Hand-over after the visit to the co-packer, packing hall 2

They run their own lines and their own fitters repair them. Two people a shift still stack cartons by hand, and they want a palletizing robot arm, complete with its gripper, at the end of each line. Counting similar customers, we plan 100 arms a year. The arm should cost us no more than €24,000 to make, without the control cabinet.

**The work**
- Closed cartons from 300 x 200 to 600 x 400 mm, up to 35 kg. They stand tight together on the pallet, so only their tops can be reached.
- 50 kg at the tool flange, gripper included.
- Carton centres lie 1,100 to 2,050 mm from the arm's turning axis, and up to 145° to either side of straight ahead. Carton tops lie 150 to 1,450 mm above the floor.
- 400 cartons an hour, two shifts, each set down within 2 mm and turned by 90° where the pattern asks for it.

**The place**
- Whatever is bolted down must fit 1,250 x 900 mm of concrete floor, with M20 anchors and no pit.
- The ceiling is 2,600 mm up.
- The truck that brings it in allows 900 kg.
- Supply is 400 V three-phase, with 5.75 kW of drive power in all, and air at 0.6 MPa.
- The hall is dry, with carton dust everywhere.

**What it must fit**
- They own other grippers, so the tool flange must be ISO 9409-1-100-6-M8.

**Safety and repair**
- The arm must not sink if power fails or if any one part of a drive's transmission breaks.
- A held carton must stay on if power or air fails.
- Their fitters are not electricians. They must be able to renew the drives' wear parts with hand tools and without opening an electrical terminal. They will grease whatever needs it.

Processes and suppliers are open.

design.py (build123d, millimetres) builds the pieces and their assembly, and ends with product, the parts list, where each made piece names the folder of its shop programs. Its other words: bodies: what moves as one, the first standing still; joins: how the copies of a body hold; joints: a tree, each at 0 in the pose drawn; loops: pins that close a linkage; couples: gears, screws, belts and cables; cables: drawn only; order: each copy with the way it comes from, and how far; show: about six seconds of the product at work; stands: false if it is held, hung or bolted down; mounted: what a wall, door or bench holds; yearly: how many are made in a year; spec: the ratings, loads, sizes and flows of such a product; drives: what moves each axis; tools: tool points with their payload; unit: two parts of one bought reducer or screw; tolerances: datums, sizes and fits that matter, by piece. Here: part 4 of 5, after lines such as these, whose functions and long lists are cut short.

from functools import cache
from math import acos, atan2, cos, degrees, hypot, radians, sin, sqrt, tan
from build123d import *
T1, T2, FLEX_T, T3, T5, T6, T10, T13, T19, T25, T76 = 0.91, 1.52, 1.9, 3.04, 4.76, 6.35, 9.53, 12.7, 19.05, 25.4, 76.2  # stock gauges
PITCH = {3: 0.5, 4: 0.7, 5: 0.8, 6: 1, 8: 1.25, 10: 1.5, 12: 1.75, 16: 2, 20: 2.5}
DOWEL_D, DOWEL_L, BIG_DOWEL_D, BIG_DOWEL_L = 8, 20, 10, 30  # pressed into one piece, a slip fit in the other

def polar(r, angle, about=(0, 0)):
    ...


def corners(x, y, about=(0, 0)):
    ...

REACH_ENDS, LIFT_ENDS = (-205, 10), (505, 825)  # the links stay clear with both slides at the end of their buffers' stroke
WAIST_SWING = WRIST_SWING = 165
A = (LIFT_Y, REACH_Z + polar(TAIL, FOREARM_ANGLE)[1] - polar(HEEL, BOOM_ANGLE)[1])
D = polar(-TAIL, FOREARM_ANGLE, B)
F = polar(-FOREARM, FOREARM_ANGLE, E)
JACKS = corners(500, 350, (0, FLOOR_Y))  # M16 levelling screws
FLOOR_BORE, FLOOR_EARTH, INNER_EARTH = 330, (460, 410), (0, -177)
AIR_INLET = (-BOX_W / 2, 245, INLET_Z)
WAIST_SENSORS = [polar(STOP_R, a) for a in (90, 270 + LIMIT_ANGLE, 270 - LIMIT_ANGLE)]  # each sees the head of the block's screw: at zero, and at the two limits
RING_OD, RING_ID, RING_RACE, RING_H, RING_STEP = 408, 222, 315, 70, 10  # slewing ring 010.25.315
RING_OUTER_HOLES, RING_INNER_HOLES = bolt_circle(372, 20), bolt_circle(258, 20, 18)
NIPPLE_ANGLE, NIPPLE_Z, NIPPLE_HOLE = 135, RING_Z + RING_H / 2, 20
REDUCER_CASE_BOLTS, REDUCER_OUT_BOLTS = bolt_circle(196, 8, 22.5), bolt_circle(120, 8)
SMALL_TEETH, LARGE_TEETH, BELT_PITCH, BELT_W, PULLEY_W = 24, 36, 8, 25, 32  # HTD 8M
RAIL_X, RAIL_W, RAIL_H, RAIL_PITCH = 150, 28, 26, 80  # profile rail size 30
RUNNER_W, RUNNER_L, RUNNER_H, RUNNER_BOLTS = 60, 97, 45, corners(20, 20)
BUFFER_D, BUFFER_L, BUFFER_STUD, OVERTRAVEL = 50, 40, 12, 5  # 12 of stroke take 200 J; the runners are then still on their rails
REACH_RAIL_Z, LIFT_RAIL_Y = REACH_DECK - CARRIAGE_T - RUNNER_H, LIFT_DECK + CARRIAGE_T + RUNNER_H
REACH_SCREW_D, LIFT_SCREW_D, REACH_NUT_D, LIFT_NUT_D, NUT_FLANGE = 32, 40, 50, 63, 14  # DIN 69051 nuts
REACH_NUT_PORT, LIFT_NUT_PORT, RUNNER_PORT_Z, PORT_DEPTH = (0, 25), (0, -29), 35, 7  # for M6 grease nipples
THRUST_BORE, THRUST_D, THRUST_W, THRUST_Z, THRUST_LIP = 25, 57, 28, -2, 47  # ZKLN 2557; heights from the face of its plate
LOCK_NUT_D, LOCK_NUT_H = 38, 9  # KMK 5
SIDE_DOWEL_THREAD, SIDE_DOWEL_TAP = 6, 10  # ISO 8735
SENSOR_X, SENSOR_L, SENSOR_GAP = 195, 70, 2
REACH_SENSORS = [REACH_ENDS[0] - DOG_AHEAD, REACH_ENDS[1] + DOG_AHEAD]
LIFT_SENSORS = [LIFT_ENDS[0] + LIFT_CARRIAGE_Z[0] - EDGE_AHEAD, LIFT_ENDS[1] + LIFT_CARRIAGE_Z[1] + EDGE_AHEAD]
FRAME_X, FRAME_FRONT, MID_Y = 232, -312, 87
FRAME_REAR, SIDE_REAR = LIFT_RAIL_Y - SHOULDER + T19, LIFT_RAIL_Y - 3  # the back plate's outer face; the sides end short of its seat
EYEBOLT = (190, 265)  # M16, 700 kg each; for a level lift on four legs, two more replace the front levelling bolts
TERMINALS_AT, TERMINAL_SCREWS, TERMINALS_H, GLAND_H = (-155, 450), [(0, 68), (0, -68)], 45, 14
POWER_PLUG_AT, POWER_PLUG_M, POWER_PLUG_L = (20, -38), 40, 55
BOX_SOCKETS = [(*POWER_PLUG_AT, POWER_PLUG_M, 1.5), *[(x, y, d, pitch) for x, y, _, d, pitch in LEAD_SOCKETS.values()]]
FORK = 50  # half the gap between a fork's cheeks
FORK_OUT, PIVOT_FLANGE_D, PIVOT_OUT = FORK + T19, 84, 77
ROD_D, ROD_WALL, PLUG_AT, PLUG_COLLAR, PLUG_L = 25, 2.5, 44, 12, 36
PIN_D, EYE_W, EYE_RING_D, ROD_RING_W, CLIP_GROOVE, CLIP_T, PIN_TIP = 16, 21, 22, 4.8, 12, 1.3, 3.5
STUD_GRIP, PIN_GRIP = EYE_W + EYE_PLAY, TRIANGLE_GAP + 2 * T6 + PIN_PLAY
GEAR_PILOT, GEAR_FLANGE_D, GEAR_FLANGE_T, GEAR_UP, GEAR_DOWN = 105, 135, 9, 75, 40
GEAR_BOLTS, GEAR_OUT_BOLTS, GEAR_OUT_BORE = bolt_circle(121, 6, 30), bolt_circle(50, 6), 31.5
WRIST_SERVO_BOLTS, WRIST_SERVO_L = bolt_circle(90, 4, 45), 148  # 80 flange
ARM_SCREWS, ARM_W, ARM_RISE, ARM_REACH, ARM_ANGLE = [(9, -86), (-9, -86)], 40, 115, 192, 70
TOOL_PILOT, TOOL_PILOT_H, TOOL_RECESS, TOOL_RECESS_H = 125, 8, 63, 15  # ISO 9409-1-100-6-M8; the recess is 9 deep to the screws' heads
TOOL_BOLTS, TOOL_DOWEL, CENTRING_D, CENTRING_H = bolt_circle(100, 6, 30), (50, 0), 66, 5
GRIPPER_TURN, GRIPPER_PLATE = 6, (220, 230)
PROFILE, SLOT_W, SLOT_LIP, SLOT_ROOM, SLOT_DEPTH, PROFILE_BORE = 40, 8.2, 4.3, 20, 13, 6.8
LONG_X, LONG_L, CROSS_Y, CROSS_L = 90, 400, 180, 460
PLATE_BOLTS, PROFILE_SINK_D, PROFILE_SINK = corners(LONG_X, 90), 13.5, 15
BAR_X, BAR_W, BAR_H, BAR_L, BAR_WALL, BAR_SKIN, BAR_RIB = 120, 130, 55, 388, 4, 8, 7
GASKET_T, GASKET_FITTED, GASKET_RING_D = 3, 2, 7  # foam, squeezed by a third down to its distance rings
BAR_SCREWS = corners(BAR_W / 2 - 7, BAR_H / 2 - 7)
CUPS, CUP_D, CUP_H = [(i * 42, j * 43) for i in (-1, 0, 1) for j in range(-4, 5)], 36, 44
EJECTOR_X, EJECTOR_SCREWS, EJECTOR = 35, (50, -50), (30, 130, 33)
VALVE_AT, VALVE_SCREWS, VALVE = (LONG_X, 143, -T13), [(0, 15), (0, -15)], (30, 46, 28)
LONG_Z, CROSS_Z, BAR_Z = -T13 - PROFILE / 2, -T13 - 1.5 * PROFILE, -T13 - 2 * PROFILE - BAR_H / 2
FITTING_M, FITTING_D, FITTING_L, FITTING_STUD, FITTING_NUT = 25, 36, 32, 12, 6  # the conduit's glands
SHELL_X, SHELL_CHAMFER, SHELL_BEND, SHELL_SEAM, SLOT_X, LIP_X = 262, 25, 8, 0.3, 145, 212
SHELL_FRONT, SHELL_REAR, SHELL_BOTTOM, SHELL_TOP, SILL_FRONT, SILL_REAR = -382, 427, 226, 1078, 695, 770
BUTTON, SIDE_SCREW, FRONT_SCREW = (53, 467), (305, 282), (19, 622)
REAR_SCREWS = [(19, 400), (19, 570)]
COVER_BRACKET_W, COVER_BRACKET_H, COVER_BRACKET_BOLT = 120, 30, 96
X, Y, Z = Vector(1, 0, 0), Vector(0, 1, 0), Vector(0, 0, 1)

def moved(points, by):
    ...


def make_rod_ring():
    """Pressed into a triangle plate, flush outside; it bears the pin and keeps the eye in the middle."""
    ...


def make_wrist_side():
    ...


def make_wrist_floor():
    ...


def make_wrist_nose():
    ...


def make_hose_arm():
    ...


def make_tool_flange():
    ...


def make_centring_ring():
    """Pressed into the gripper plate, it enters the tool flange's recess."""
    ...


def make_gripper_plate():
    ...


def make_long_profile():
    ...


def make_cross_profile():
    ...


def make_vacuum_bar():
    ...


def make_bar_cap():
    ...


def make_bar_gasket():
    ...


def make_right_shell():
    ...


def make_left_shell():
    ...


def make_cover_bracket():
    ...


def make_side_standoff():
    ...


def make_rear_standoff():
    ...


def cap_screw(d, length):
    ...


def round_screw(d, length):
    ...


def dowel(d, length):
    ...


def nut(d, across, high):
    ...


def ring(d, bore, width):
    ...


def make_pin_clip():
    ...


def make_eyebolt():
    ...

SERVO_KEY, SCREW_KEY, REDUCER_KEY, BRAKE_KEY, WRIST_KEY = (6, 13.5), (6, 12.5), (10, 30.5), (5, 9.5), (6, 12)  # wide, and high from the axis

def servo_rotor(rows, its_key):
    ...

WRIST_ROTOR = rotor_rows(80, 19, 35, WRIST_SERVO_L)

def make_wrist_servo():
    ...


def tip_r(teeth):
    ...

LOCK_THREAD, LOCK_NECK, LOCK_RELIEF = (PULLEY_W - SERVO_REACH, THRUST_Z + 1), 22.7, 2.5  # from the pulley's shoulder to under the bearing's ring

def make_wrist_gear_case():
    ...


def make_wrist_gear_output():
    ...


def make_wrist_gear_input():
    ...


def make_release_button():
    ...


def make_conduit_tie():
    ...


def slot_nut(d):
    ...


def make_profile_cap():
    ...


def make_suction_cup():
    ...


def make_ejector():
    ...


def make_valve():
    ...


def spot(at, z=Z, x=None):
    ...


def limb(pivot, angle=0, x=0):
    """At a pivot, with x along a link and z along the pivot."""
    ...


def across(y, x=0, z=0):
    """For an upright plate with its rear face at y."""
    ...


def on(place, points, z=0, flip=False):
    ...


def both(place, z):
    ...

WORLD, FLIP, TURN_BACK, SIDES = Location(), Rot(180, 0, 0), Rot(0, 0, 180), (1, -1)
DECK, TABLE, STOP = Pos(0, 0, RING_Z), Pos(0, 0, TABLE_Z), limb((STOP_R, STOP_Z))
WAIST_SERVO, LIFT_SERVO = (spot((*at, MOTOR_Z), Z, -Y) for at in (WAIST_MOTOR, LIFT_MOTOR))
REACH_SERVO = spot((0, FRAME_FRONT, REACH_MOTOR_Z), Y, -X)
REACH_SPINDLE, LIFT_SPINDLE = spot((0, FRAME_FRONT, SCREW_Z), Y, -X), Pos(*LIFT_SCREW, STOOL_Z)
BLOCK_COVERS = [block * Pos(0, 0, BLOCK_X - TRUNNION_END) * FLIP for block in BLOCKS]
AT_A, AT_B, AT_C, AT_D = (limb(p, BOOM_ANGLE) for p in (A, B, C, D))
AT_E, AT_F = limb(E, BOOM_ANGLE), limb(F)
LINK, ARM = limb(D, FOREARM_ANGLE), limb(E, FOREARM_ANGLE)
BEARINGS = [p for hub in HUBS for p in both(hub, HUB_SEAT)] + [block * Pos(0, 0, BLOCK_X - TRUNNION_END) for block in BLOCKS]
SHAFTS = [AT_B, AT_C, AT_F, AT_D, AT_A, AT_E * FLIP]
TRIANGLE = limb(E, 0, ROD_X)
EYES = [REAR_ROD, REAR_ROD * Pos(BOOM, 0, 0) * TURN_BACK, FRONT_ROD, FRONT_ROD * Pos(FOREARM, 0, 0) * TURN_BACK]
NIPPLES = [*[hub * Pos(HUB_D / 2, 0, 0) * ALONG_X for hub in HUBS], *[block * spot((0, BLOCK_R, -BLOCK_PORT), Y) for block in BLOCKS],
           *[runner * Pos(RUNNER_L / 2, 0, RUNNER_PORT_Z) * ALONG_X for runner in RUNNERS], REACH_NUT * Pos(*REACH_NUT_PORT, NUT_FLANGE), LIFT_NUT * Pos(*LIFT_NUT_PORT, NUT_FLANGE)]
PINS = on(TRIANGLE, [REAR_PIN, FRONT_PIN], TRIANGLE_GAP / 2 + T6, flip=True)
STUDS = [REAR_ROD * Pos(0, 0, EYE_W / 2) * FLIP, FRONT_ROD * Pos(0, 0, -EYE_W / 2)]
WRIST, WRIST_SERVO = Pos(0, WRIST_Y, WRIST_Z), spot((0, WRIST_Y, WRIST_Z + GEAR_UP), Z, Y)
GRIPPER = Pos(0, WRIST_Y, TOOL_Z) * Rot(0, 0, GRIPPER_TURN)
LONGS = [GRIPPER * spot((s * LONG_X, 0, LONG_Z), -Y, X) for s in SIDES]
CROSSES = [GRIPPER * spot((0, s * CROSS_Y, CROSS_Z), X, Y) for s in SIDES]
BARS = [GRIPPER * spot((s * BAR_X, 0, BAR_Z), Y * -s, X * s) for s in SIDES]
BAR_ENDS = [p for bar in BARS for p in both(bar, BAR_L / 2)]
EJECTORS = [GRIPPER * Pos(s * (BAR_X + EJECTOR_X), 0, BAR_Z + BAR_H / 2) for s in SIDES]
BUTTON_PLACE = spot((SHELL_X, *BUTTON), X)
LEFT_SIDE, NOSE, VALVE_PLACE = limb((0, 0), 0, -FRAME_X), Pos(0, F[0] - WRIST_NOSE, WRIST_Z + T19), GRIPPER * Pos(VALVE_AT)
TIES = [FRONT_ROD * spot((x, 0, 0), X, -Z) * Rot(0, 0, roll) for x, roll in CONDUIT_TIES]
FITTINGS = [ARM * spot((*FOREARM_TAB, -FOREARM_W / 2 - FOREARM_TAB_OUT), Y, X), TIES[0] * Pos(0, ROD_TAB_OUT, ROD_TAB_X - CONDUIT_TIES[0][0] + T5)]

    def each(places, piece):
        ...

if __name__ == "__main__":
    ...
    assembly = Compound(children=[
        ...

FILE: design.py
        *each([p for e in EYES[1::2] for p in both(e, EYE_W / 2)], make_rod_ring()),  # Rod ring
        *each([p * Pos(0, 0, STUD_GRIP) for p in STUDS] + [p * Pos(0, 0, PIN_GRIP) for p in PINS], make_pin_clip()),  # Pin clip
        *each(TIES, make_conduit_tie()),  # Conduit tie
        *each([limb(F, 0, x) for x in (FORK, -FORK_OUT)], make_wrist_side()),  # Wrist side
        WRIST * make_wrist_floor(),  # Wrist floor-1
        NOSE * make_wrist_nose(),  # Wrist nose-1
        WRIST * make_hose_arm(),  # Hose arm-1
        *each(on(WRIST, ARM_SCREWS, -T5, flip=True), cap_screw(5, 16)),  # Hose arm screw
        WRIST * make_wrist_gear_case(),  # Wrist gear case-1
        WRIST * Rot(0, 0, GRIPPER_TURN) * make_wrist_gear_output(),  # Wrist gear output-1
        WRIST * Rot(0, 0, 90) * make_wrist_gear_input(),  # Wrist gear input-1
        *each(on(WRIST, GEAR_BOLTS, -GEAR_FLANGE_T, flip=True), cap_screw(6, 20)),  # Wrist gear screw
        WRIST_SERVO * make_wrist_servo(),  # Wrist servo-1
        WRIST_SERVO * servo_rotor(WRIST_ROTOR, WRIST_KEY),  # Wrist servo rotor-1
        *each(on(WRIST_SERVO, WRIST_SERVO_BOLTS, 8), cap_screw(5, 20)),  # Wrist servo screw
        GRIPPER * make_tool_flange(),  # Tool flange-1
        *each(on(GRIPPER, GEAR_OUT_BOLTS, TOOL_RECESS_H, flip=True), cap_screw(6, 20)),  # Tool flange screw
        GRIPPER * Pos(*TOOL_DOWEL, -DOWEL_L / 2) * dowel(DOWEL_D, DOWEL_L),  # Tool dowel-1
        GRIPPER * make_centring_ring(),  # Centring ring-1
        GRIPPER * Pos(0, 0, -T13) * make_gripper_plate(),  # Gripper plate-1
        *each(on(GRIPPER, TOOL_BOLTS, -T13, flip=True), cap_screw(8, 25)),  # Tool screw
        *each(on(GRIPPER, PLATE_BOLTS), cap_screw(8, 25)),  # Gripper plate screw
        *each(LONGS, make_long_profile()),  # Long profile
        *each(CROSSES, make_cross_profile()),  # Cross profile
        *each(on(GRIPPER, corners(LONG_X, CROSS_Y), -T13 - PROFILE_SINK) + on(GRIPPER, corners(BAR_X, CROSS_Y), -T13 - PROFILE - PROFILE_SINK), cap_screw(8, 35)),  # Profile screw
        *each(on(GRIPPER, PLATE_BOLTS, -T13 - SLOT_LIP), slot_nut(8)),  # Slot nut
        *each([p * Rot(0, 0, 90) for p in on(GRIPPER, corners(LONG_X, CROSS_Y), -T13 - PROFILE - SLOT_LIP)], slot_nut(8)),  # Slot nut
        *each(on(GRIPPER, corners(BAR_X, CROSS_Y), -T13 - 2 * PROFILE - SLOT_LIP), slot_nut(8)),  # Slot nut
        *each([p for q in LONGS for p in both(q, LONG_L / 2)] + [p for q in CROSSES for p in both(q, CROSS_L / 2)], make_profile_cap()),  # Profile cap
        *each(BARS, make_vacuum_bar()),  # Vacuum bar
        *each(BAR_ENDS, make_bar_gasket()),  # Bar gasket
        *each([p for end in BAR_ENDS for p in on(end, BAR_SCREWS)], ring(GASKET_RING_D, 5.2, GASKET_FITTED)),  # Distance ring
        *each([p * Pos(0, 0, GASKET_FITTED) for p in BAR_ENDS], make_bar_cap()),  # Bar cap
        *each([p for end in BAR_ENDS for p in on(end, BAR_SCREWS, GASKET_FITTED + T5)], round_screw(5, 16)),  # Bar cap screw
        *each([p for s in SIDES for p in on(GRIPPER, moved(CUPS, (s * BAR_X, 0)), BAR_Z - BAR_H / 2)], make_suction_cup()),  # Suction cup
        *each(EJECTORS, make_ejector()),  # Ejector
        *each([e * Pos(0, y, EJECTOR[2]) for e in EJECTORS for y in EJECTOR_SCREWS], cap_screw(5, 40)),  # Ejector screw
        VALVE_PLACE * make_valve(),  # Valve-1
        *each(on(VALVE_PLACE, VALVE_SCREWS, VALVE[2]), cap_screw(4, 40)),  # Valve screw
        *each(on(VALVE_PLACE, VALVE_SCREWS, -SLOT_LIP), slot_nut(4)),  # Small slot nut
        Pos(0, FRAME_FRONT, FRONT_SCREW[1]) * make_cover_bracket(),  # Cover bracket-1
        *each([across(FRAME_FRONT - T6, s * COVER_BRACKET_BOLT, FRONT_SCREW[1]) for s in SIDES], cap_screw(6, 16)),  # Cover bracket screw
        *each([spot((s * (FRAME_X + T10), *SIDE_SCREW), X * s) for s in SIDES], make_side_standoff()),  # Side standoff
        *each([spot((s * x, FRAME_REAR, z), Y) for s in SIDES for x, z in REAR_SCREWS], make_rear_standoff()),  # Rear standoff
        limb((0, 0)) * make_right_shell(),  # Right shell-1
        limb((0, 0)) * make_left_shell(),  # Left shell-1
        *each([across(SHELL_FRONT, s * FRONT_SCREW[0], FRONT_SCREW[1]) for s in SIDES], round_screw(6, 8)),  # Shell screw
        *each([spot((s * SHELL_X, *SIDE_SCREW), X * s) for s in SIDES], round_screw(6, 8)),  # Shell screw
        *each([spot((s * x, SHELL_REAR, z), Y) for s in SIDES for x, z in REAR_SCREWS], round_screw(6, 8)),  # Shell screw
        *each([Pos(s * EYEBOLT[0], EYEBOLT[1], SHELL_TOP) for s in SIDES], make_eyebolt()),  # Eyebolt
        BUTTON_PLACE * make_release_button(),  # Release button-1
        BUTTON_PLACE * Pos(0, 0, -T2 - 6) * nut(22, 27, 6),  # Button nut-1
    ])


# ================================================================ product
def n(name, *numbers):
    """Copies of a piece: n("Hub", 1, 3), or n("Hub", range(1, 4))."""
    return [f"{name}-{k}" for part in numbers or (1,) for k in (part if isinstance(part, range) else [part])]


def first(name, count):
    return n(name, range(1, count + 1))


def four(name, *sets):
    """The sets of four of a piece."""
    return [copy for k in sets for copy in n(name, range(4 * k - 3, 4 * k + 1))]


def made(finish, material, *names):
    return {name: {"folder": name.lower().replace(" ", "_"), "material": material, "finish": finish} for name in names}


def standard(size, *names, finish="blackened steel"):
    return {name: {"bought": size, "finish": finish} for name in names}


def thread(d, start, end, male=False, pitch=None):
    return {"male": male, "d": d, "pitch": pitch or PITCH[d], "from": list(start), "to": list(end)}


def sockets(d, points, z0, z1):
    return [thread(d, (*p, z0), (*p, z1)) for p in points]


def unit(title, finish, material="steel", **parts):
    """The parts of one bought unit, each with its grams and its threads."""
    return {name.replace("_", " "): {"bought": title, "finish": finish, "material": material, "grams": grams, **({"threads": threads} if threads else {})}
            for name, (grams, *threads) in parts.items()}


def grub_hole(teeth, its_key):
    return thread(6, (tip_r(teeth), 0, PULLEY_W / 2), (its_key[1] + 0.1, 0, PULLEY_W / 2))


CREAM, WHITE, STONE, BLACK, BRIGHT = "#e2dec9 paint", "#dde2e7 paint", "#c4c1b7 paint", "#26292b paint", "steel"
LOCK_NUT_SEAT = thread(THRUST_BORE, *[(0, 0, z) for z in LOCK_THREAD], True, 1.5)

RUNNER_THREADS = [*sockets(8, RUNNER_BOLTS, RUNNER_H, RUNNER_H - 13), thread(6, *[(RUNNER_L / 2 - deep, 0, RUNNER_PORT_Z) for deep in (0, PORT_DEPTH)])]
BUFFER_THREAD = thread(10, (0, 0, 0), (0, 0, -BUFFER_STUD), True)
S235, S355, AL, FREE = "mild steel S235", "structural steel S355", "aluminium 6061-T6", "free-cutting steel 11SMnPb30"
SADDLE_SCREWS = {"Cable saddle": "Saddle screw", **{kind: f"{kind} screw" for kind in ("Nose saddle", "Twin saddle", "Hose saddle", "Hose union", "Triple saddle", "Single saddle", "Floor saddle")}}

PIECES = {
    **made("#9ba6a2 paint", S235, "Floor plate"),
    **made("#1b3d78 paint", S235, "Base plate"),
    **made(STONE, S235, "Drum", "Deck", "Box wall", "Box lid", "Clamp bar"),
    **made(STONE, S355, "Stop bracket"),
    **made(STONE, "steel DC01", "Hatch"),
    **made(BLACK, S355, "Stop lug", "Stop rib"),
    **made(BLACK, S235, "Turntable", "Frame side", "Back bar", "Back plate", "Front plate", "Middle plate", "Rail bearer", "Column cap", "Sensor bar"),
    **made("blackened steel", S235, "Reach carriage", "Rod lug", "Reach striker", "Lift carriage", "Motor plate", "Waist motor plate", "Screw stool", "Top bracket", "Seat plate", "Cable tube"),
    **made("blackened steel", "steel C45", "Reach nut housing", "Lift nut housing", "Shaft block", "Block cover", "Trunnion cap"),
    **made("blackened steel", S355, "Flex plate", "Clamp ring", "Stop block"),
    **made(BRIGHT, "stainless steel 304", "Block shim"),
    **made("zinc steel", FREE, "Post", "Side standoff", "Rear standoff", "Bearing spacer", "End washer", "Strike pad"),
    **made("blackened steel", FREE, "Rod ring", "Centring ring"),
    **made("zinc steel", S235, "Cover bracket", "Spacer tube"),
    **made("zinc steel", "steel DC01", "Board hood"),
    **made("blackened steel", "alloy steel 42CrMo4", "Pivot shaft", "Trunnion shaft", "Elbow shaft", "Stop bar"),
    **made("zinc steel", "steel C45", "Long post", "Rod pin", "Rod stud", "Tool flange"),
    **made(CREAM, "steel C45", "Pivot cap"),
    "Tail cap": {"folder": "pivot_cap", "material": "steel C45", "finish": BLACK},
    **made(CREAM, S355, "Hub", "Triangle hub", "Rod plug", "Boom tube", "Cheek", "Tail cheek", "Heel cheek"),
    **made(CREAM, S235, "Boom end", "Link side", "Forearm side", "Left forearm side", "Forearm top", "Forearm bottom", "Triangle plate", "Rear rod", "Front rod"),
    **made(CREAM, S235, "Cheek pad", "Forearm pad", "Forearm tab", "Rod tab"),
    **made(CREAM, AL, "Wrist side", "Wrist floor"),
    **made(CREAM, "aluminium 5052-H32", "Wrist nose"),
    **made("zinc steel", S355, "Hose arm"),
    **made("#8d9093 anodised aluminium", AL, "Gripper plate"),
    **made("#8d9093 anodised aluminium", "aluminium 6063-T6", "Long profile", "Cross profile", "Vacuum bar"),
    **made("#1c1d1f anodised aluminium", AL, "Bar cap"),
    **made("black foam", "foam", "Bar gasket"),  # closed-cell EPDM
    **made(WHITE, "steel DC01", "Right shell", "Left shell"),
    **made("green", "FR4", "Junction board"),
    **made("blackened steel", "steel C45", "Bearing housing", "Bearing cover", "Cone spacer"),
    # Blackened cap screws are of grade 12.9. Every screw without a lock nut is set with medium thread locker; under each earth lug a toothed washer bites into bare metal.
    **standard("ISO4762 M20x50", "Base screw"),
    **standard("ISO4762 M16x65", "Outer ring screw"),
    **standard("ISO4762 M16x50", "Inner ring screw"),
    **standard("ISO4762 M12x55", "Trunnion screw"),
    **standard("ISO4762 M12x45", "Block screw"),
    **standard("ISO4762 M12x40", "Cap screw", "Bracket screw"),
    **standard("ISO4762 M12x35", "Reducer output screw"),
    **standard("ISO4762 M10x20", "Seat screw"),
    **standard("ISO4762 M10x35", "Stool screw", "Reducer case screw", "Reach housing screw", "Back plate screw"),
    **standard("ISO4762 M10x30", "Post screw", "Lift housing screw", "Motor plate screw"),
    **standard("ISO4762 M10x25", "Triangle screw"),
    **standard("ISO4762 M8x60", "Stop screw"),
    **standard("ISO4762 M8x35", "Profile screw"),
    **standard("ISO4762 M8x30", "Reach rail screw", "Lift rail screw", "Reach runner screw", "Nut screw", "Bearing cover screw"),
    **standard("ISO4762 M8x25", "Servo screw", "Tool screw", "Gripper plate screw"),
    **standard("ISO4762 M8x20", "Lift runner screw", "Flex plate screw"),
    **standard("ISO4762 M8x16", "Sensor dog", "Strike pad screw"),
    **standard("ISO4762 M6x60", "Brake screw"),
    **standard("ISO4762 M6x45", "Reach brake screw"),
    **standard("ISO4762 M6x40", "Clamp screw"),
    **standard("ISO4762 M6x20", "Floating support screw", "Wrist gear screw", "Tool flange screw"),
    **standard("ISO4762 M6x16", "Cover bracket screw"),
    **standard("ISO4762 M6x12", "Earth screw", finish="zinc steel"),
    **standard("STUD M6x12", "Earth stud", finish="zinc steel"),
    **standard("ISO4032 M6", "Earth nut", finish="zinc steel"),
    **standard("ISO4762 M5x40", "Ejector screw"),
    **standard("ISO4762 M5x20", "Wrist servo screw"),
    **standard("ISO4762 M5x16", "Hose arm screw"),
    **standard("ISO4762 M5x12", "Terminal box screw"),
    **standard("ISO4762 M4x40", "Valve screw"),
    **standard("ISO4762 M4x10", "Connector screw"),
    **standard("ISO7380 M6x8", "Hatch screw", "Shell screw"),
    **standard("ISO7380 M5x16", "Bar cap screw"),
    **standard("ISO7380 M5x10", "Hood screw", "Duct screw"),
    **standard("ISO7380 M4x20", *SADDLE_SCREWS.values()),
    **standard("ISO7045 M3x16", "Board screw"),
    **standard("ISO10642 M6x25", "Flange screw"),
    **standard("ISO10642 M5x16", "Block cover screw"),
    **standard("ISO4026 M6x25", "Screw pulley screw"),
    **standard("ISO4026 M6x12", "Motor pulley screw"),
    **standard("ISO4026 M6x10", "Reducer pulley screw"),
    **standard("ISO7089 M10", "Motor plate washer"),
    **standard("ISO2338 10x30", "Back plate dowel", "Lift housing dowel", finish=BRIGHT),
    **standard("ISO2338 8x20", "Tool dowel", "Block dowel", finish=BRIGHT),
    **standard("ISO4017 M16x40", "Levelling bolt", finish="zinc steel"),
    **standard("ISO4035 M16", "Levelling nut", "Rod nut", finish="zinc steel"),
    **standard("ISO4035 M20", "Stud nut", finish="zinc steel"),
    **standard("ISO4035 M12x1", "Sensor nut", finish="zinc steel"),
    **standard("DIN6799 12", "Pin clip"),
    **standard("BEARING 6205", "Triangle bearing", "Triangle bearing ring", finish=BRIGHT),
    **unit("levelling screw M16 x 140 with hexagon socket", "zinc steel", Levelling_screw=[190, thread(16, (0, 0, 0), (0, 0, -140), True)]),
    **unit("taper roller bearing 32008 X, 40 x 68 x 19", BRIGHT, Bearing_cup=[90], Bearing_cone=[180]),
    **unit("shaft seal 50 x 68 x 7, NBR", "black rubber", "rubber NBR", Lip_seal=[22]),
    **unit("sealed ball bearing rod end BRM 16", "blackened steel", Rod_end=[150, thread(16, (26, 0, 0), (66, 0, 0), True)], Rod_end_ring=[50]),
    **unit("sealed four-point slewing ring bearing 010.25.315, 408 x 222 x 70, outer ring counterbored", BRIGHT,
           Slewing_outer_ring=[22500, thread(10, *[(*polar(RING_OD / 2 - deep, NIPPLE_ANGLE), RING_H / 2) for deep in (0, 8)], pitch=1)],
           Slewing_inner_ring=[19000, *sockets(16, RING_INNER_HOLES, RING_H, RING_H - 36)]),
    **unit("grease nipple DIN 71412 A, M10 x 1", "zinc steel", Grease_nipple=[7, thread(10, (0, 0, 0), (0, 0, -5.5), True, 1)]),
    **unit("grease nipple DIN 71412 A, M6", "zinc steel", Small_nipple=[3, thread(6, (0, 0, 0), (0, 0, -5.5), True)]),
    **unit("hollow cycloidal reducer 101:1, 780 N m rated, 1960 N m peak", "#55595d steel",
           Reducer_case=[6000, *sockets(10, REDUCER_CASE_BOLTS, RING_H, RING_H - 20)], Reducer_output=[6500, *sockets(12, REDUCER_OUT_BOLTS, 0, 24)], Reducer_input=[1000]),
    **unit("AC servo motor 130 flange 400 V 1.5 kW, 7.2 N m at 2000 rpm, 3000 rpm at most, with 24 V brake, thermal protector and batteryless multi-turn absolute encoder", "black paint", Servo=[6400], Servo_rotor=[2000]),
    **unit("AC servo motor 130 flange 400 V 2 kW, 9.5 N m at 2000 rpm, 3000 rpm at most, with 24 V brake, thermal protector and batteryless multi-turn absolute encoder", "black paint", Lift_servo=[6900], Lift_servo_rotor=[2300]),
    **unit("AC servo motor 80 flange 400 V 750 W, 2.4 N m at 3000 rpm, with 24 V brake, thermal protector and batteryless multi-turn absolute encoder", "#3a3c3e paint", Wrist_servo=[2400], Wrist_servo_rotor=[700]),
    **unit("planetary reducer 50:1, 160 N m, flange output on a crossed roller bearing", "#a9aaa8 steel", Wrist_gear_input=[250],
           Wrist_gear_case=[2300, *sockets(5, WRIST_SERVO_BOLTS, GEAR_UP, GEAR_UP - 14)], Wrist_gear_output=[1400, *sockets(6, GEAR_OUT_BOLTS, -GEAR_DOWN, 12 - GEAR_DOWN)]),
    **unit("ball screw 32 x 10 with flanged nut, ends machined", BRIGHT, Reach_ball_screw=[2700, LOCK_NUT_SEAT], Reach_ball_nut=[900, *sockets(6, [REACH_NUT_PORT], NUT_FLANGE, NUT_FLANGE - PORT_DEPTH)]),
    **unit("ball screw 40 x 10 with flanged nut, ends machined", BRIGHT, Lift_ball_screw=[5800, LOCK_NUT_SEAT], Lift_ball_nut=[1500, *sockets(6, [LIFT_NUT_PORT], NUT_FLANGE, NUT_FLANGE - PORT_DEPTH)]),
    **unit("sealed double-row angular contact thrust bearing ZKLN 2557, 25 x 57 x 28, 27 kN", BRIGHT, Thrust_bearing=[200], Thrust_bearing_ring=[140]),
    **unit("self-locking shaft nut KMK 5, M25 x 1.5", "blackened steel", Lock_nut=[36, thread(THRUST_BORE, (0, 0, 0), (0, 0, LOCK_NUT_H), pitch=1.5)]),
    **unit("hardened pull dowel ISO 8735, 10 x 30", BRIGHT, Side_dowel=[16, thread(SIDE_DOWEL_THREAD, (0, 0, 0), (0, 0, SIDE_DOWEL_TAP))]),
    **unit("parallel key DIN 6885 A 6 x 6 x 25", BRIGHT, Pulley_key=[7]),
    **unit("floating support bearing FF20: sealed 6204 ball bearing", "blackened steel", Floating_support=[330], Floating_support_ring=[60]),
    **unit("spring-applied holding brake 32 N m, 24 V 38 W", "#55595d steel", Screw_brake=[3100], Brake_disc=[300]),
    **unit("slim spring-applied holding brake 8 N m, 24 V 15 W", "#55595d steel", Reach_brake=[650], Reach_brake_disc=[110]),
    **unit("profile rail size 30, 460 long", BRIGHT, Reach_rail=[2050]),
    **unit("profile rail size 30, 590 long", BRIGHT, Lift_rail=[2630]),
    **unit("ball runner block size 30 with wipers", BRIGHT, Reach_runner=[880, *RUNNER_THREADS], Lift_runner=[880, *RUNNER_THREADS]),
    **unit("timing pulley HTD 8M, 24 teeth, bore 22 with keyway", BRIGHT, Motor_pulley=[540, grub_hole(SMALL_TEETH, SERVO_KEY)]),
    **unit("timing pulley HTD 8M, 36 teeth, bore 20 with keyway", BRIGHT, Screw_pulley=[1400, grub_hole(LARGE_TEETH, SCREW_KEY)]),
    **unit("timing pulley HTD 8M, 36 teeth, bore 55 with keyway", BRIGHT, Reducer_pulley=[900, grub_hole(LARGE_TEETH, REDUCER_KEY)]),
    **unit("timing belt HTD 560-8M-25", "black rubber", "rubber CR", Belt=[80]),
    **unit("timing belt HTD 640-8M-25", "black rubber", "rubber CR", Lift_belt=[90]),
    **unit("hollow polyurethane buffer 80 x 120, bore 36, 90 Shore A", "#c98a1e plastic", "TPU", Waist_buffer=[590]),
    **unit("polyurethane buffer 40 x 40, 90 Shore A, with M10 stud", "#c98a1e plastic", "TPU", Reach_buffer=[90, BUFFER_THREAD]),
    **unit("polyurethane buffer 50 x 40, 90 Shore A, with M10 stud", "#c98a1e plastic", "TPU", Lift_buffer=[130, BUFFER_THREAD]),
    **unit("inductive proximity sensor M12 x 1, flush, 4 mm range, 24 V PNP", "nickel", "brass", Sensor=[35, thread(12, (0, 0, 0), (0, 0, SENSOR_L), True, 1)]),
    **unit("heavy-duty connector size 16B, bulkhead housing with keyed 32-pole insert and earth, 500 V 16 A", "#8a8f93 paint", "aluminium", Connector=[260]),
    **unit("heavy-duty connector size 10B, screened bulkhead housing with keyed 42-pole insert, 250 V 10 A", "#8a8f93 paint", "aluminium", Signal_connector=[200]),
    **unit("slotted wiring duct 40 x 40, 260 long", "#8a8f93 plastic", "PVC", Cable_duct=[65]),
    **unit("bulkhead push-in union for 10 mm tube, M20 x 1", "#7c8084 nickel", "brass", Air_union=[50, thread(20, (0, 0, 0), (0, 0, -20), True, 1)]),
    **unit("self-venting quick coupling for 10 mm tube", "black plastic", "PA6", Air_coupling=[60]),
    **unit("thin nut M20 x 1", "#7c8084 nickel", "brass", Union_nut=[8, thread(20, (0, 0, 0), (0, 0, 5), pitch=1)]),
    **unit("terminal box 100 x 120 x 45 with glands, keyed M40, M23 and M16 sockets, earth bar and 28 terminals, 500 V 24 A", "#8a8f93 paint", "aluminium",
           Terminal_box=[680, *[thread(d, *[(x, y, TERMINALS_H + z) for z in (0, GLAND_H)], True, pitch) for x, y, d, pitch in BOX_SOCKETS]]),
    **unit("keyed round plug M40, 26 poles, 500 V 20 A, with crimp contacts and cable clamp", "nickel", "brass", Power_plug=[190, thread(POWER_PLUG_M, (0, 0, 2), (0, 0, GLAND_H), pitch=1.5)]),
    **unit("keyed round plug M23, 5 poles and earth, 500 V 10 A, with crimp contacts and cable clamp", "nickel", "brass", Wrist_plug=[95, thread(23, (0, 0, 2), (0, 0, GLAND_H), pitch=1)]),
    **unit("keyed round plug M16, 3 poles, 24 V 5 A, with cable clamp", "nickel", "brass", Brake_plug=[40, thread(16, (0, 0, 2), (0, 0, GLAND_H), pitch=0.75)]),
    **unit("keyed round plug M16, 4 poles, 24 V 5 A, with cable clamp", "nickel", "brass", Reach_brake_plug=[40, thread(16, (0, 0, 2), (0, 0, GLAND_H), pitch=0.75)]),
    **unit("crimp cable lug M6", "tinned copper", "copper", Earth_lug=[6]),
    **unit("toothed lock washer DIN 6798 A 6.4", "zinc steel", Lock_washer=[0.4]),
    **unit("guarded push button 22 mm, 24 V 6 A, momentary", "#2a2224 plastic", "PA6", Release_button=[35, thread(22, (0, 0, 0), (0, 0, -14), True, 1)]),
    **unit("panel nut M22 x 1", "black plastic", "PA6", Button_nut=[3, thread(22, (0, 0, 0), (0, 0, 6), pitch=1)]),
    **unit("spacer 3.2 x 6 x 8", "white plastic", "PA6", Board_spacer=[0.2]),
    **unit("split saddle clamp for four leads of 7 to 10 mm", "#e2dec9 plastic", "PA6", Cable_saddle=[10]),
    **unit("split saddle clamp for three leads of 7 to 9 mm", "#e2dec9 plastic", "PA6", Nose_saddle=[9]),
    **unit("split saddle clamp for two leads of 7 and 10 mm", "#e2dec9 plastic", "PA6", Twin_saddle=[5]),
    **unit("split saddle clamp for three leads of 4 mm", "black plastic", "PA6", Triple_saddle=[5]),
    **unit("split saddle clamp for a 6 mm lead", "black plastic", "PA6", Single_saddle=[4]),
    **unit("split saddle clamp for a 7 mm lead", "black plastic", "PA6", Floor_saddle=[4]),
    **unit("split clamp DIN 3015-1 for 18 mm", "black plastic", "PA6", Power_clamp=[22]),
    **unit("split clamp DIN 3015-1 for 12 mm", "black plastic", "PA6", Signal_clamp=[24]),
    **unit("split clamp DIN 3015-1 for 10 mm", "black plastic", "PA6", Hose_clamp=[25]),
    **unit("straight push-in union for 10 mm tube, with fixing hole", "black plastic", "PA6", Hose_union=[16]),
    **unit("conduit gland M25 x 1.5 for 28 mm conduit, with strain relief for three cables", "black plastic", "PA6", Conduit_gland=[30, thread(FITTING_M, (0, 0, 0), (0, 0, -FITTING_STUD), True, 1.5)]),
    **unit("gland nut M25 x 1.5", "black plastic", "PA6", Gland_nut=[3, thread(FITTING_M, (0, 0, 0), (0, 0, FITTING_NUT), pitch=1.5)]),
    **unit("split saddle clamp for a 10 mm hose", "#e2dec9 plastic", "PA6", Hose_saddle=[3]),
    **unit("slit grommet and cable grip for 7, 10, 12 and 18 mm", "black rubber", "rubber NBR", Cable_grommet=[10]),
    **unit("push-on conduit bush for 40 mm tube", "black rubber", "rubber NBR", Tube_bush=[3]),
    **unit("blanking cap for a 12 mm hole in 5 mm sheet", "white plastic", "TPU", Vent_cap=[1]),
    **unit("spacer 5.2 x 7 x 2", "zinc steel", Distance_ring=[0.3]),
    **unit("cable tie 9 mm", "white plastic", "PA6", Conduit_tie=[3]),
    **unit("lifting eye bolt DIN 580 M16", "zinc steel", Eyebolt=[280, thread(16, (0, 0, 0), (0, 0, -27), True)]),
    **unit("slot nut 8, M8", "zinc steel", Slot_nut=[16, thread(8, (0, 0, 3), (0, 0, -7))]),
    **unit("slot nut 8, M4", "zinc steel", Small_slot_nut=[18, thread(4, (0, 0, 3), (0, 0, -7))]),
    **unit("end cap with ribbed peg for profile 40 x 40", "black plastic", "PA6", Profile_cap=[5]),
    **unit("bellows suction cup 36 mm with sealed M8 self-closing nipple", "#17479e rubber", "silicone", Suction_cup=[18, thread(8, (0, 0, 0), (0, 0, BAR_SKIN), True)]),
    **unit("multi-stage vacuum ejector 6 bar, 350 l/min, with seal, filter, silencer, non-return valve, blow-off port and 24 V vacuum switch", "#2b2d30 plastic", "aluminium", Ejector=[260]),
    **unit("valve unit 24 V 2 W: latching 3/2 solenoid valve, 500 l/min, and 2/2 blow-off valve, two outlets each, and two switch inputs", "#e6e6e2 plastic", "aluminium", Valve=[110]),
}
PIECES["Floor plate"]["threads"] = sockets(16, JACKS, T25, 0) + sockets(6, [FLOOR_EARTH, INNER_EARTH], T25, T25 - 13)
PIECES["Box wall"]["threads"] = [thread(20, AIR_INLET, Vector(AIR_INLET) + X * T5, pitch=1)]
PIECES["Rod plug"]["threads"] = sockets(PIN_D, [(0, 0)], 0, PLUG_L)
for holder, points, thick in (("Turntable", WAIST_SENSORS, T19), ("Sensor bar", [(0, y) for y in REACH_SENSORS], T5), ("Back plate", [(SENSOR_X, z) for z in LIFT_SENSORS], T19)):
    PIECES[holder]["threads"] = [thread(12, (*p, 0), (*p, thick), pitch=1) for p in points]


def bearings(*numbers):
    return n("Bearing cup", *numbers) + n("Lip seal", *numbers)


def blocks(*numbers):
    return [*n("Shaft block", *numbers), *n("Block shim", *numbers), *n("Block cover", *numbers), *four("Block cover screw", *numbers),
            *bearings(*[10 + k for k in numbers]), *n("Small nipple", *[5 + k for k in numbers])]


def screws_of(kind, *numbers):
    count = 2 if kind in ("Cable saddle", "Nose saddle") else 1
    return n(SADDLE_SCREWS[kind], *[range(count * (k - 1) + 1, count * k + 1) for k in numbers])


def saddles(kind, *numbers):
    return n(kind, *numbers) + screws_of(kind, *numbers)


BODIES = {
    "base": [],
    "waist": [*n("Slewing inner ring"), *first("Inner ring screw", 10), *n("Reducer case"), *first("Reducer case screw", 8), *n("Turntable"), *n("Stop lug"), *n("Stop rib"),
              *first("Frame side", 2), *first("Back bar", 2), *n("Back plate"), *first("Back plate screw", 12), *first("Back plate dowel", 4),
              *n("Front plate"), *n("Middle plate"), *first("Rail bearer", 2), *first("Column cap", 2), *n("Sensor bar"),
              *first("Reach rail", 2), *first("Lift rail", 2), *first("Reach rail screw", 12), *first("Lift rail screw", 16),
              *first("Bearing housing", 2), *first("Thrust bearing", 2), *first("Bearing cover", 2), *first("Bearing cover screw", 8), *first("Floating support", 2), *first("Floating support screw", 4),
              *n("Screw stool"), *first("Long post", 4), *first("Stool screw", 4), *n("Top bracket"), *first("Bracket screw", 3), *first("Side dowel", 2), *n("Screw brake"), *first("Brake screw", 3),
              *n("Reach brake"), *first("Reach brake screw", 4), *n("Board hood"), *first("Hood screw", 2), *n("Cable duct"), *first("Duct screw", 2),
              *first("Post", 10), *n("Waist motor plate"), *first("Motor plate", 2), *first("Motor plate washer", 12), *first("Post screw", 8), *first("Motor plate screw", 4),
              *first("Servo", 2), *n("Lift servo"), *first("Servo screw", 12), *first("Belt", 2), *n("Lift belt"), *n("Seat plate"), *n("Cable tube"), *n("Cable grommet"), *n("Tube bush"), *first("Seat screw", 2),
              *first("Reach buffer", 4), *first("Lift buffer", 2), *first("Sensor", 7), *first("Sensor nut", 7),
              *n("Junction board"), *first("Board spacer", 4), *first("Board screw", 4), *n("Terminal box"), *first("Terminal box screw", 2),
              *n("Earth lug", range(3, 9)), *n("Lock washer", range(3, 9)), *n("Earth screw", range(3, 7)), *first("Earth stud", 2), *first("Earth nut", 2),
              *saddles("Cable saddle", 1), *saddles("Hose union", 1), *saddles("Triple saddle", *range(1, 8)), *saddles("Single saddle", 1, 2, 3, 4), *n("Power plug"), *n("Wrist plug"), *n("Brake plug"), *n("Reach brake plug"),
              *n("Cover bracket"), *first("Cover bracket screw", 2), *first("Side standoff", 2), *first("Rear standoff", 4), *n("Right shell"), *n("Left shell"),
              *first("Shell screw", 8), *first("Eyebolt", 2), *n("Release button"), *n("Button nut")],
    "waist input": [*n("Reducer input"), *n("Reducer pulley"), *n("Reducer pulley screw")],
    "waist rotor": [*n("Servo rotor", 1), *n("Motor pulley", 1), *n("Motor pulley screw", 1)],
    "reach rotor": [*n("Servo rotor", 2), *n("Motor pulley", 2), *n("Motor pulley screw", 2)],
    "lift rotor": [*n("Lift servo rotor"), *n("Motor pulley", 3), *n("Motor pulley screw", 3)],
    "reach screw": [*n("Reach ball screw"), *n("Thrust bearing ring", 1), *n("Lock nut", 1), *n("Pulley key", 1), *n("Floating support ring", 1), *n("Screw pulley", 1), *n("Screw pulley screw", 1), *n("Reach brake disc")],
    "lift screw": [*n("Lift ball screw"), *n("Thrust bearing ring", 2), *n("Lock nut", 2), *n("Pulley key", 2), *n("Floating support ring", 2), *n("Screw pulley", 2), *n("Screw pulley screw", 2), *n("Brake disc")],
    "reach carriage": [*n("Reach carriage"), *n("Rod lug"), *first("Reach striker", 2), *n("Sensor dog"), *first("Reach runner", 4), *first("Reach runner screw", 16), *n("Reach ball nut"),
                       *n("Reach nut housing"), *four("Nut screw", 1), *first("Reach housing screw", 4), *blocks(1, 2), *four("Block screw", 1), *four("Block dowel", 1),
                       *n("Small nipple", range(10, 14), 18), *n("Rod stud", 1), *n("Stud nut", 1), *n("Rod end ring", 1), *n("Pin clip", 1)],
    "lift carriage": [*n("Lift carriage"), *first("Lift runner", 4), *first("Lift runner screw", 16), *n("Lift ball nut"), *n("Lift nut housing"), *four("Nut screw", 2),
                      *first("Lift housing screw", 3), *first("Lift housing dowel", 2), *blocks(3, 4), *four("Block screw", 2), *four("Block dowel", 2),
                      *n("Small nipple", range(14, 18), 19), *first("Strike pad", 2), *first("Strike pad screw", 2)],
    "front boom": [*n("Boom tube", 1), *n("Boom end", 1, 2), *first("Cheek", 4), *first("Cheek pad", 2), *saddles("Cable saddle", 2, 3, 4, 5, 6), *n("Trunnion shaft", 1), *n("Trunnion cap", 1),
                   *n("Trunnion screw", 1), *n("Elbow shaft"), *n("Pivot cap", 3), *n("Cap screw", 4), *four("Flange screw", 4, 6), *n("Bearing cone", 3, 4, 7, 8, 11, 12),
                   *first("Triangle bearing ring", 2), *n("Bearing spacer"), *n("End washer"), *n("Triangle screw"), *n("Cone spacer", 2, 4)],
    "rear boom": [*n("Boom tube", 2), *n("Boom end", 3, 4), *first("Tail cheek", 2), *first("Heel cheek", 2), *n("Trunnion shaft", 2), *n("Trunnion cap", 2), *n("Trunnion screw", 2),
                  *n("Spacer tube"), *n("Cone spacer", 1, 3), *n("Pivot shaft", 1, 2), *n("Pivot cap", 1), *n("Tail cap"), *n("Cap screw", 1, 2), *four("Flange screw", 1, 2, 5), *n("Bearing cone", 1, 2, 5, 6, 13, 14)],
    "short link": [*first("Link side", 2), *n("Hub", 1, 2), *n("Small nipple", 1, 2), *bearings(range(1, 5))],
    "forearm": [*n("Forearm side"), *n("Left forearm side"), *n("Forearm top"), *n("Forearm bottom"), *n("Hub", 3, 4, 5), *n("Small nipple", 3, 4, 5), *bearings(range(5, 11)),
                *n("Forearm pad"), *n("Forearm tab"), *n("Conduit gland", 1), *n("Gland nut", 1), *n("Vent cap"), *saddles("Cable saddle", 7), *saddles("Hose saddle", 1, 2, 3, 4), *saddles("Hose union", 2)],
    "triangle": [*first("Triangle plate", 2), *n("Triangle hub"), *first("Triangle bearing", 2), *first("Rod pin", 2), *first("Rod ring", 4), *n("Rod end ring", 2, 4), *n("Pin clip", 3, 4)],
    "rear rod": [*n("Rear rod"), *n("Rod plug", 1, 2), *n("Rod nut", 1, 2), *n("Rod end", 1, 2)],
    "front rod": [*n("Front rod"), *n("Rod plug", 3, 4), *n("Rod nut", 3, 4), *n("Rod end", 3, 4), *first("Conduit tie", 4), *n("Rod tab"), *n("Conduit gland", 2), *n("Gland nut", 2)],
    "wrist": [*first("Wrist side", 2), *n("Wrist floor"), *n("Wrist nose"), *n("Hose arm"), *first("Hose arm screw", 2), *n("Air union", 2), *n("Union nut"),
              *saddles("Nose saddle", 1, 2), *saddles("Twin saddle", 1, 2),
              *n("Wrist gear case"), *first("Wrist gear screw", 6), *n("Wrist servo"), *first("Wrist servo screw", 4), *n("Pivot shaft", 3), *n("Pivot cap", 2), *n("Cap screw", 3),
              *four("Flange screw", 3), *n("Bearing cone", 9, 10), *n("Cone spacer", 5), *n("Rod stud", 2), *n("Stud nut", 2), *n("Rod end ring", 3), *n("Pin clip", 2)],
    "wrist rotor": [*n("Wrist servo rotor"), *n("Wrist gear input")],
    "gripper": [*n("Wrist gear output"), *n("Tool flange"), *first("Tool flange screw", 6), *n("Tool dowel"), *n("Centring ring"), *n("Gripper plate"), *first("Tool screw", 6), *first("Gripper plate screw", 4),
                *first("Long profile", 2), *first("Cross profile", 2), *first("Profile screw", 8), *first("Slot nut", 12), *first("Profile cap", 8), *first("Vacuum bar", 2),
                *first("Bar gasket", 4), *first("Distance ring", 16), *first("Bar cap", 4), *first("Bar cap screw", 16), *first("Suction cup", 2 * len(CUPS)), *first("Ejector", 2), *first("Ejector screw", 4),
                *n("Valve"), *first("Valve screw", 2), *first("Small slot nut", 2), *saddles("Twin saddle", 3)],
}


def join(kind, these, those):
    return [[a, b, kind] for a in these for b in those]


def pairs(kind, these, those):
    return [[a, b, kind] for a, b in zip(these, those)]


SEATS = [hub for hub in first("Hub", 5) for _ in SIDES] + first("Shaft block", 4)
JOINS = [  # all welds are MIG fillets, TIG on the rods and the wrist
    *join("weld", n("Drum"), n("Base plate") + n("Clamp bar") + n("Deck") + n("Box wall") + first("Box lid", 2) + first("Stop bracket", 2)),
    *join("weld", first("Box lid", 2), n("Box wall")),
    *join("weld", n("Turntable"), first("Frame side", 2) + n("Stop lug") + n("Stop rib")),
    *join("weld", first("Frame side", 2), n("Front plate") + n("Middle plate")), *pairs("weld", first("Frame side", 2), first("Back bar", 2)),
    *join("weld", first("Rail bearer", 2) + n("Sensor bar"), n("Front plate") + n("Middle plate")),
    *pairs("weld", first("Column cap", 2), first("Frame side", 2)), *pairs("weld", first("Column cap", 2), first("Back bar", 2)),
    *join("weld", n("Rod lug") + first("Reach striker", 2), n("Reach carriage")), *join("weld", n("Cable tube"), n("Seat plate")),
    *join("weld", n("Boom tube", 1), n("Boom end", 1, 2) + first("Cheek", 4)),
    *join("weld", n("Boom tube", 2), n("Boom end", 3, 4) + first("Tail cheek", 2) + first("Heel cheek", 2)),
    *join("weld", first("Link side", 2), n("Hub", 1, 2)),
    *join("weld", n("Forearm side") + n("Left forearm side"), n("Hub", 3, 4, 5) + n("Forearm top") + n("Forearm bottom")),
    *join("weld", n("Left forearm side"), n("Forearm pad") + n("Forearm tab")), *pairs("weld", n("Cheek", 2, 4), first("Cheek pad", 2)),
    *join("weld", first("Triangle plate", 2), n("Triangle hub")),
    *join("weld", n("Rear rod"), n("Rod plug", 1, 2)), *join("weld", n("Front rod"), n("Rod plug", 3, 4) + n("Rod tab")),
    *join("weld", first("Wrist side", 2), n("Wrist floor") + n("Wrist nose")), *join("weld", n("Wrist nose"), n("Wrist floor")),
    *pairs("press", first("Bearing cup", 14), SEATS), *pairs("press", first("Lip seal", 14), SEATS),
    *pairs("press", n("Bearing cone", range(11, 15)), ["Trunnion cap-1", "Trunnion shaft-1", "Trunnion cap-2", "Trunnion shaft-2"]),
    *join("press", first("Triangle bearing", 2), n("Triangle hub")), *pairs("press", first("Rod ring", 4), 2 * first("Triangle plate", 2)),
    *join("press", four("Block dowel", 1), n("Reach carriage")), *join("press", four("Block dowel", 2), n("Lift carriage")),
    *pairs("press", first("Back plate dowel", 4), first("Back bar", 2) + 2 * n("Top bracket")), *join("press", first("Lift housing dowel", 2), n("Lift nut housing")),
    *join("press", first("Side dowel", 2), n("Frame side", 2) + n("Top bracket")),
    *join("press", n("Reach brake disc"), n("Reach ball screw")), *join("press", n("Centring ring"), n("Gripper plate")),
    *pairs("press", first("Floating support ring", 2), ["Reach ball screw-1", "Lift ball screw-1"]),
    *pairs("press", first("Earth stud", 2), ["Right shell-1", "Left shell-1"]),  # clinched before painting
    *pairs("press", first("Pulley key", 2), ["Reach ball screw-1", "Lift ball screw-1"]), *join("snap", n("Vent cap"), n("Forearm side")),
    *join("press", n("Brake disc"), n("Lift ball screw")), *join("press", n("Tool dowel"), n("Gripper plate")), *join("press", n("Cable grommet") + n("Tube bush"), n("Cable tube")),
    *pairs("press", first("Profile cap", 8), [p for p in first("Long profile", 2) + first("Cross profile", 2) for _ in SIDES]),
    *pairs("snap", first("Pin clip", 4), first("Rod stud", 2) + first("Rod pin", 2)),
    *join("tie", first("Conduit tie", 4), n("Front rod")), *join("rests", n("Air coupling"), n("Floor plate")),
]


def where(place, *point):
    return [round(v, 2) for v in (place * Pos(*point)).position]


def way(place, *direction):
    return [round(v, 4) for v in ((place * Pos(*direction)).position - place.position).normalized()]


def hinge(name, parent, place, moves=None, **more):
    return {"name": name, "type": "hinge", "on": parent, "moves": moves or name, "at": where(place, 0, 0, 0), "axis": way(place, 0, 0, 1), **more}


def loop(a, b, place):
    return {"between": [a, b], "at": where(place, 0, 0, 0), "axis": [1, 0, 0]}


# The ranges are the controller's, and sensors there cut the drives: the slides meet their buffers 5 mm further on, the waist 1 degree.
REACH_RANGE, LIFT_RANGE = [round(D[0] - y, 1) for y in REACH_ENDS[::-1]], [round(z - A[1], 1) for z in LIFT_ENDS]
JOINTS = [
    hinge("waist", "base", TABLE, range=[-WAIST_SWING, WAIST_SWING]),
    {"name": "reach", "type": "slide", "on": "waist", "moves": "reach carriage", "at": [0, D[0], REACH_RAIL_Z + RAIL_H], "axis": [0, -1, 0], "range": REACH_RANGE},
    {"name": "lift", "type": "slide", "on": "waist", "moves": "lift carriage", "at": [0, LIFT_RAIL_Y - RAIL_H, A[1]], "axis": [0, 0, 1], "range": LIFT_RANGE},
    hinge("front boom", "reach carriage", AT_D), hinge("rear boom", "lift carriage", AT_A), hinge("short link", "front boom", AT_D),
    hinge("forearm", "front boom", AT_E), hinge("triangle", "front boom", TRIANGLE), hinge("rear rod", "reach carriage", EYES[0]),
    hinge("wrist pitch", "forearm", AT_F, "wrist"), hinge("front rod", "triangle", EYES[3]),
    hinge("wrist", "wrist", WRIST, "gripper", range=[-WRIST_SWING - GRIPPER_TURN, WRIST_SWING - GRIPPER_TURN]),
    hinge("waist input", "waist", TABLE), hinge("waist rotor", "waist", WAIST_SERVO),
    hinge("reach screw", "waist", REACH_SPINDLE), hinge("reach rotor", "waist", REACH_SERVO),
    hinge("lift screw", "waist", LIFT_SPINDLE), hinge("lift rotor", "waist", LIFT_SERVO), hinge("wrist rotor", "wrist", WRIST_SERVO),
]


def put(copies, come=Z, travel=120, **more):
    return {"put": copies, "from": [round(v, 4) for v in Vector(come)], "travel": travel, **more}


def carry(copies, *path):
    return {"put": copies, "path": [[round(v, 3) for v in Vector(move)] for move in path]}


def start(copies):
    return {"put": copies}


def group(name, *steps):
    return {"group": name, "steps": list(steps)}


def axis_of(place, *direction):
    return Vector(way(place, *(direction or (0, 0, 1))))


def fit_bearings(*numbers):
    return [step for k in numbers for step in (put(n("Bearing cup", k) + n("Bearing cone", k), axis_of(BEARINGS[k - 1]), 50), put(n("Lip seal", k), axis_of(BEARINGS[k - 1]), 30))]


def fit_nipple(k):
    return put(n("Small nipple", k), axis_of(NIPPLES[k - 1]), 40)


def fit_hubs(*numbers):
    return [step for k in numbers for step in (*fit_bearings(2 * k), put(n("Cone spacer", k), X, 80), *fit_bearings(2 * k - 1), fit_nipple(k))]


def fit_block(k):
    """Seal and block go over the trunnion first; the cone is then pressed on through the open bore."""
    out = axis_of(BLOCK_COVERS[k - 1])
    return [group(f"block {k}", start(n("Shaft block", k)), put(n("Lip seal", 10 + k), -out, 30), fit_nipple(5 + k)), put([f"@block {k}"], out, 50),
            put(n("Bearing cone", 10 + k), out, 40), put(n("Bearing cup", 10 + k), out, 40)]


def close_block(k):
    out = axis_of(BLOCK_COVERS[k - 1])
    return [put(n("Block shim", k), out, 10), put(n("Block cover", k), out, 10), put(four("Block cover screw", k), out, 25)]


def thrust_group(k, out):
    return group(f"thrust bearing {k}", start(n("Bearing housing", k)), put(n("Thrust bearing", k) + n("Thrust bearing ring", k), out, 40))


def close_thrust_bearing(k, out):
    return [put(n("Lock nut", k), out, 60), put(n("Bearing cover", k), out, 60), put(four("Bearing cover screw", k), out, 50)]


def fit_earth(k, side, travel=150):
    return [put(n(piece, k), side, travel) for piece in ("Lock washer", "Earth lug", "Earth screw")]


def fit_saddles(kind, side, *numbers):
    return [put(n(kind, *numbers), side, 20), put(screws_of(kind, *numbers), side, 25)]


def cover_group(name, shell_copy, k, *steps):
    return group(name, start([shell_copy]), put(n("Earth stud", k), Y, 20), put(n("Lock washer", 6 + k), -Y, 20), put(n("Earth lug", 6 + k), -Y, 20), put(n("Earth nut", k), -Y, 20), *steps)


def fit_pivot(k, shaft, cap, screw):
    side = axis_of(SHAFTS[k - 1])
    return [put([shaft], -side, 170), put(four("Flange screw", k), -side, 40), put([cap], side, 50), put([screw], side, 70)]


def motor_group(name, plate, servo_parts, k):
    return group(name, start([plate]), put(servo_parts, Z, 80), put(four("Servo screw", k), Z, 230), put(n("Motor pulley", k), -Z, 50), put(n("Motor pulley screw", k), -Y, 50))


def rod_group(name, tube, place, a, b, *steps):
    out = axis_of(place, 1, 0, 0)
    return group(name, start(n(tube)), put(n("Rod plug", a), -out, 50), put(n("Rod plug", b), out, 50), *steps,
                 *[step for k, side in ((a, -out), (b, out)) for step in (
                     group(f"eye {k}", start(n("Rod end", k) + n("Rod end ring", k)), put(n("Rod nut", k), -side, 50)), put([f"@eye {k}"], side, 50))])


def fit_gland(k):
    out = axis_of(FITTINGS[k - 1])
    return [put(n("Conduit gland", k), out, 30), put(n("Gland nut", k), -out, 20)]


def bar_group(k):
    cups, end = range((k - 1) * len(CUPS) + 1, k * len(CUPS) + 1), axis_of(BARS[k - 1])
    return group(f"bar {k}", start(n("Vacuum bar", k)), put(n("Slot nut", 7 + 2 * k), G_Y, 40), put(n("Slot nut", 8 + 2 * k), -G_Y, 40),
                 *[step for e, side in ((2 * k - 1, end), (2 * k, -end)) for step in (put(n("Bar gasket", e), side, 20), put(four("Distance ring", e), side, 20), put(n("Bar cap", e), side, 20), put(four("Bar cap screw", e), side, 30))],
                 put(n("Suction cup", cups), -Z, 20), put(n("Ejector", k), Z, 20), put(n("Ejector screw", 2 * k - 1, 2 * k), Z, 50))


BOOM_UP, BOOM_BACK, ARM_UP = axis_of(AT_D, 1, 0, 0), axis_of(AT_D, 0, -1, 0), axis_of(ARM, 0, 1, 0)
G_X, G_Y = axis_of(GRIPPER, 1, 0, 0), axis_of(GRIPPER, 0, 1, 0)
ORDER = [
    start(n("Floor plate")), put(n("Levelling screw"), Z, 40), put(n("Levelling nut"), Z, 140),
    *[step for k in (1, 2, 3) for step in (group(f"jack {k}", start(n("Levelling bolt", k)), put(n("Levelling nut", k + 1), -Z, 40)), put([f"@jack {k}"], Z, 40))],
    put(n("Air coupling"), Z, 40), *fit_earth(1, Z), *fit_earth(2, Z), *fit_saddles("Floor saddle", Z, 1),
    group("pedestal", start(n("Base plate")), put(n("Drum"), Z, 30), put(n("Clamp bar"), Z, 150), put(n("Deck"), Z, 100), put(first("Box lid", 2), Y, 80), put(n("Box wall"), Y, 130), put(first("Stop bracket", 2), Y, 180),
          put(n("Flex plate"), Z, 80), put(first("Flex plate screw", 12), Z, 80), put(n("Reducer case") + n("Reducer output") + n("Reducer input"), Z, 80),
          put(n("Clamp ring"), -Z, 160), put(first("Reducer output screw", 8), -Z, 180),
          put(n("Connector") + n("Signal connector"), Y, 40), put(first("Connector screw", 8), Y, 40), put(n("Air union", 1), -X, 60),
          carry(n("Power clamp") + n("Signal clamp") + n("Hose clamp"), Y * -30, Z * -90), put(first("Clamp screw", 6), -Z, 90),
          put(first("Waist buffer", 2), Y, 100), put(n("Stop block"), Y, 100), put(n("Stop bar"), X, 400), put(n("Stop screw"), Z, 70)),
    put(["@pedestal"], Z, 130), put(first("Base screw", 4), Z, 200),
    put(n("Slewing outer ring") + n("Slewing inner ring"), Z, 160), put(first("Outer ring screw", 10), Z, 170), put(n("Grease nipple"), (*polar(1, NIPPLE_ANGLE), 0), 40),
    group("frame", start(n("Turntable")), put(n("Stop lug"), -Z, 20), put(n("Stop rib"), Z, 20), put(n("Frame side", 1), X, 40), put(n("Front plate"), -Y, 40), put(n("Middle plate"), -X, 60),
          put(n("Frame side", 2), -X, 40), put(first("Back bar", 2), Y, 60), put(first("Rail bearer", 2), Z, 520), put(n("Sensor bar"), Z, 470), put(first("Column cap", 2), Z, 30)),
    put(["@frame"], Z, 130), put(n("Inner ring screw", 1, range(3, 11)), Z, 80), carry(n("Inner ring screw", 2), Z * 60, Y * -40),
    carry(first("Reducer case screw", 8), Z * 60, Y * -4),
    put(n("Reducer pulley"), Z, 60), put(n("Reducer pulley screw"), -Y, 40),
    put(n("Reach buffer", 1, 2), Y, 30), put(n("Reach buffer", 3, 4), -Y, 30), put(n("Lift buffer", 1), Z, 30), carry(n("Cable duct"), Z * 50, Y * 60, X * -400), put(first("Duct screw", 2), Z, 60),
    put(first("Board spacer", 4), Y, 30), put(n("Junction board"), Y, 150), put(first("Board screw", 4), Y, 30), put(n("Board hood"), Y, 150), put(first("Hood screw", 2), Y, 150),
    put(n("Terminal box"), Y, 150), put(first("Terminal box screw", 2), Y, 150), *fit_earth(3, -Y), *fit_earth(4, Y),
    put(n("Power plug") + n("Wrist plug") + n("Brake plug") + n("Reach brake plug"), Y, 60), *fit_saddles("Cable saddle", X, 1), *fit_saddles("Hose union", X, 1), *fit_saddles("Single saddle", X, 1, 2, 3),
    *fit_saddles("Single saddle", Y, 4), *fit_saddles("Triple saddle", Z, 1, 2, 3),
    put(first("Sensor", 5), Z, 50), put(first("Sensor nut", 5), Z, 50), carry(first("Long post", 4), Z * 60, X * 30, Y * 250),
    group("lift screw", start(n("Lift ball screw") + n("Lift ball nut")), put(n("Lift nut housing"), -Z, 260), put(four("Nut screw", 2), Z, 50), fit_nipple(19),
          put(n("Screw stool"), -Z, 110), thrust_group(2, -Z), put(["@thrust bearing 2"], -Z, 100), *close_thrust_bearing(2, -Z),
          put(n("Pulley key", 2), X, 50), put(n("Screw pulley", 2), -Z, 50), put(n("Screw pulley screw", 2), X, 50)),
    carry(["@lift screw"], Z * 70, X * 40, Y * 300), carry(first("Stool screw", 4), Z * 48, X * 25, Y * 250),  # these are tightened once the nut has been run down to the stool

    group("screw head", start(n("Top bracket")), put(n("Floating support", 2) + n("Floating support ring", 2), -Z, 30), put(first("Floating support screw", 4), -Z, 30)),
    carry(["@screw head"], Z * 74, Y * -90, Z * 120), put(n("Lift buffer", 2), -Z, 30),
    put(n("Post", 9, 10), Z, 20), carry(four("Post", 1), Z * 40, X * 200), carry(four("Post", 2), Z * 40, X * -200),
    motor_group("waist motor", "Waist motor plate-1", n("Servo", 1) + n("Servo rotor", 1), 1), motor_group("lift motor", "Motor plate-2", n("Lift servo") + n("Lift servo rotor"), 3),
    carry(["@waist motor"], Z * 1, X * 200), carry(["@lift motor"], Z * 1, X * -200),
    {"put": n("Belt", 1) + n("Lift belt"), "in_place": "wound"},  # endless belts, laid on while the motor plates are slid inward
    put(four("Motor plate washer", 1), Z, 20), put(four("Motor plate washer", 2), Z, 20),
    carry(n("Post screw", 1, 3), Z * 32, Y * 300), carry(n("Post screw", 2, 4), Z * 32, X * 200),
    carry(n("Post screw", 5, 7), Z * 32, X * 176, Y * 300), carry(n("Post screw", 6, 8), Z * 32, X * -200),
    group("cable way", start(n("Seat plate")), put(n("Cable tube"), Z, 200), put(n("Tube bush"), -Z, 20)), put(["@cable way"], Z, 900), put(first("Seat screw", 2), Z, 90), put(n("Cable grommet"), Z, 30),
    put(n("Motor plate", 1), -Y, 30), put(four("Motor plate washer", 3), -Y, 20), put(first("Motor plate screw", 4), -Y, 50),
    carry(n("Servo", 2) + n("Servo rotor", 2), Y * 80, Z * 720), put(four("Servo screw", 2), Y, 240), put(n("Motor pulley", 2), -Y, 50), put(n("Motor pulley screw", 2), -X, 50),
    put(first("Reach rail", 2), Z, 40), put(first("Reach rail screw", 12), Z, 60), put(n("Reach runner", 1, 3), -Y, 400), put(n("Reach runner", 2, 4), -Y, 300),
    *[put(n("Small nipple", k), axis_of(NIPPLES[k - 1]), 20) for k in range(10, 14)],
    group("reach screw", start(n("Reach ball screw") + n("Reach ball nut")), put(n("Reach nut housing"), -Y, 380), put(four("Nut screw", 1), Y, 50), fit_nipple(18)),
    carry(["@reach screw"], Y * -55, Z * 600),
    thrust_group(1, -Y), put(["@thrust bearing 1"], -Y, 100), *close_thrust_bearing(1, -Y),
    put(n("Floating support", 1) + n("Floating support ring", 1), Y, 50), put(n("Reach brake") + n("Reach brake disc"), Y, 40), put(first("Reach brake screw", 4), Y, 60),
    put(n("Pulley key", 1), -X, 50), put(n("Screw pulley", 1), -Y, 50), put(n("Screw pulley screw", 1), -X, 50), {"put": n("Belt", 2), "in_place": "wound"},  # it slides on with the pulley
    group("reach slide", start(n("Reach carriage")), put(n("Rod lug"), Z, 30), put(first("Reach striker", 2), -Z, 30), put(n("Sensor dog"), -Z, 30), put(four("Block dowel", 1), Z, 30),
          put(n("Rod stud", 1), -X, 40), put(n("Stud nut", 1), X, 20)),
    put(["@reach slide"], Z, 450), put(first("Reach runner screw", 16), Z, 50), put(first("Reach housing screw", 4), Z, 50),
    group("link", start(n("Link side", 2)), put(n("Hub", 1, 2), X, 30), put(n("Link side", 1), X, 30), *fit_hubs(1, 2)),
    group("rear boom", start(n("Boom tube", 2)), put(n("Boom end", 3), -BOOM_UP, 20), put(n("Boom end", 4), BOOM_UP, 20),
          put(n("Tail cheek", 1) + n("Heel cheek", 1), X, 30), put(n("Tail cheek", 2) + n("Heel cheek", 2), -X, 30)),
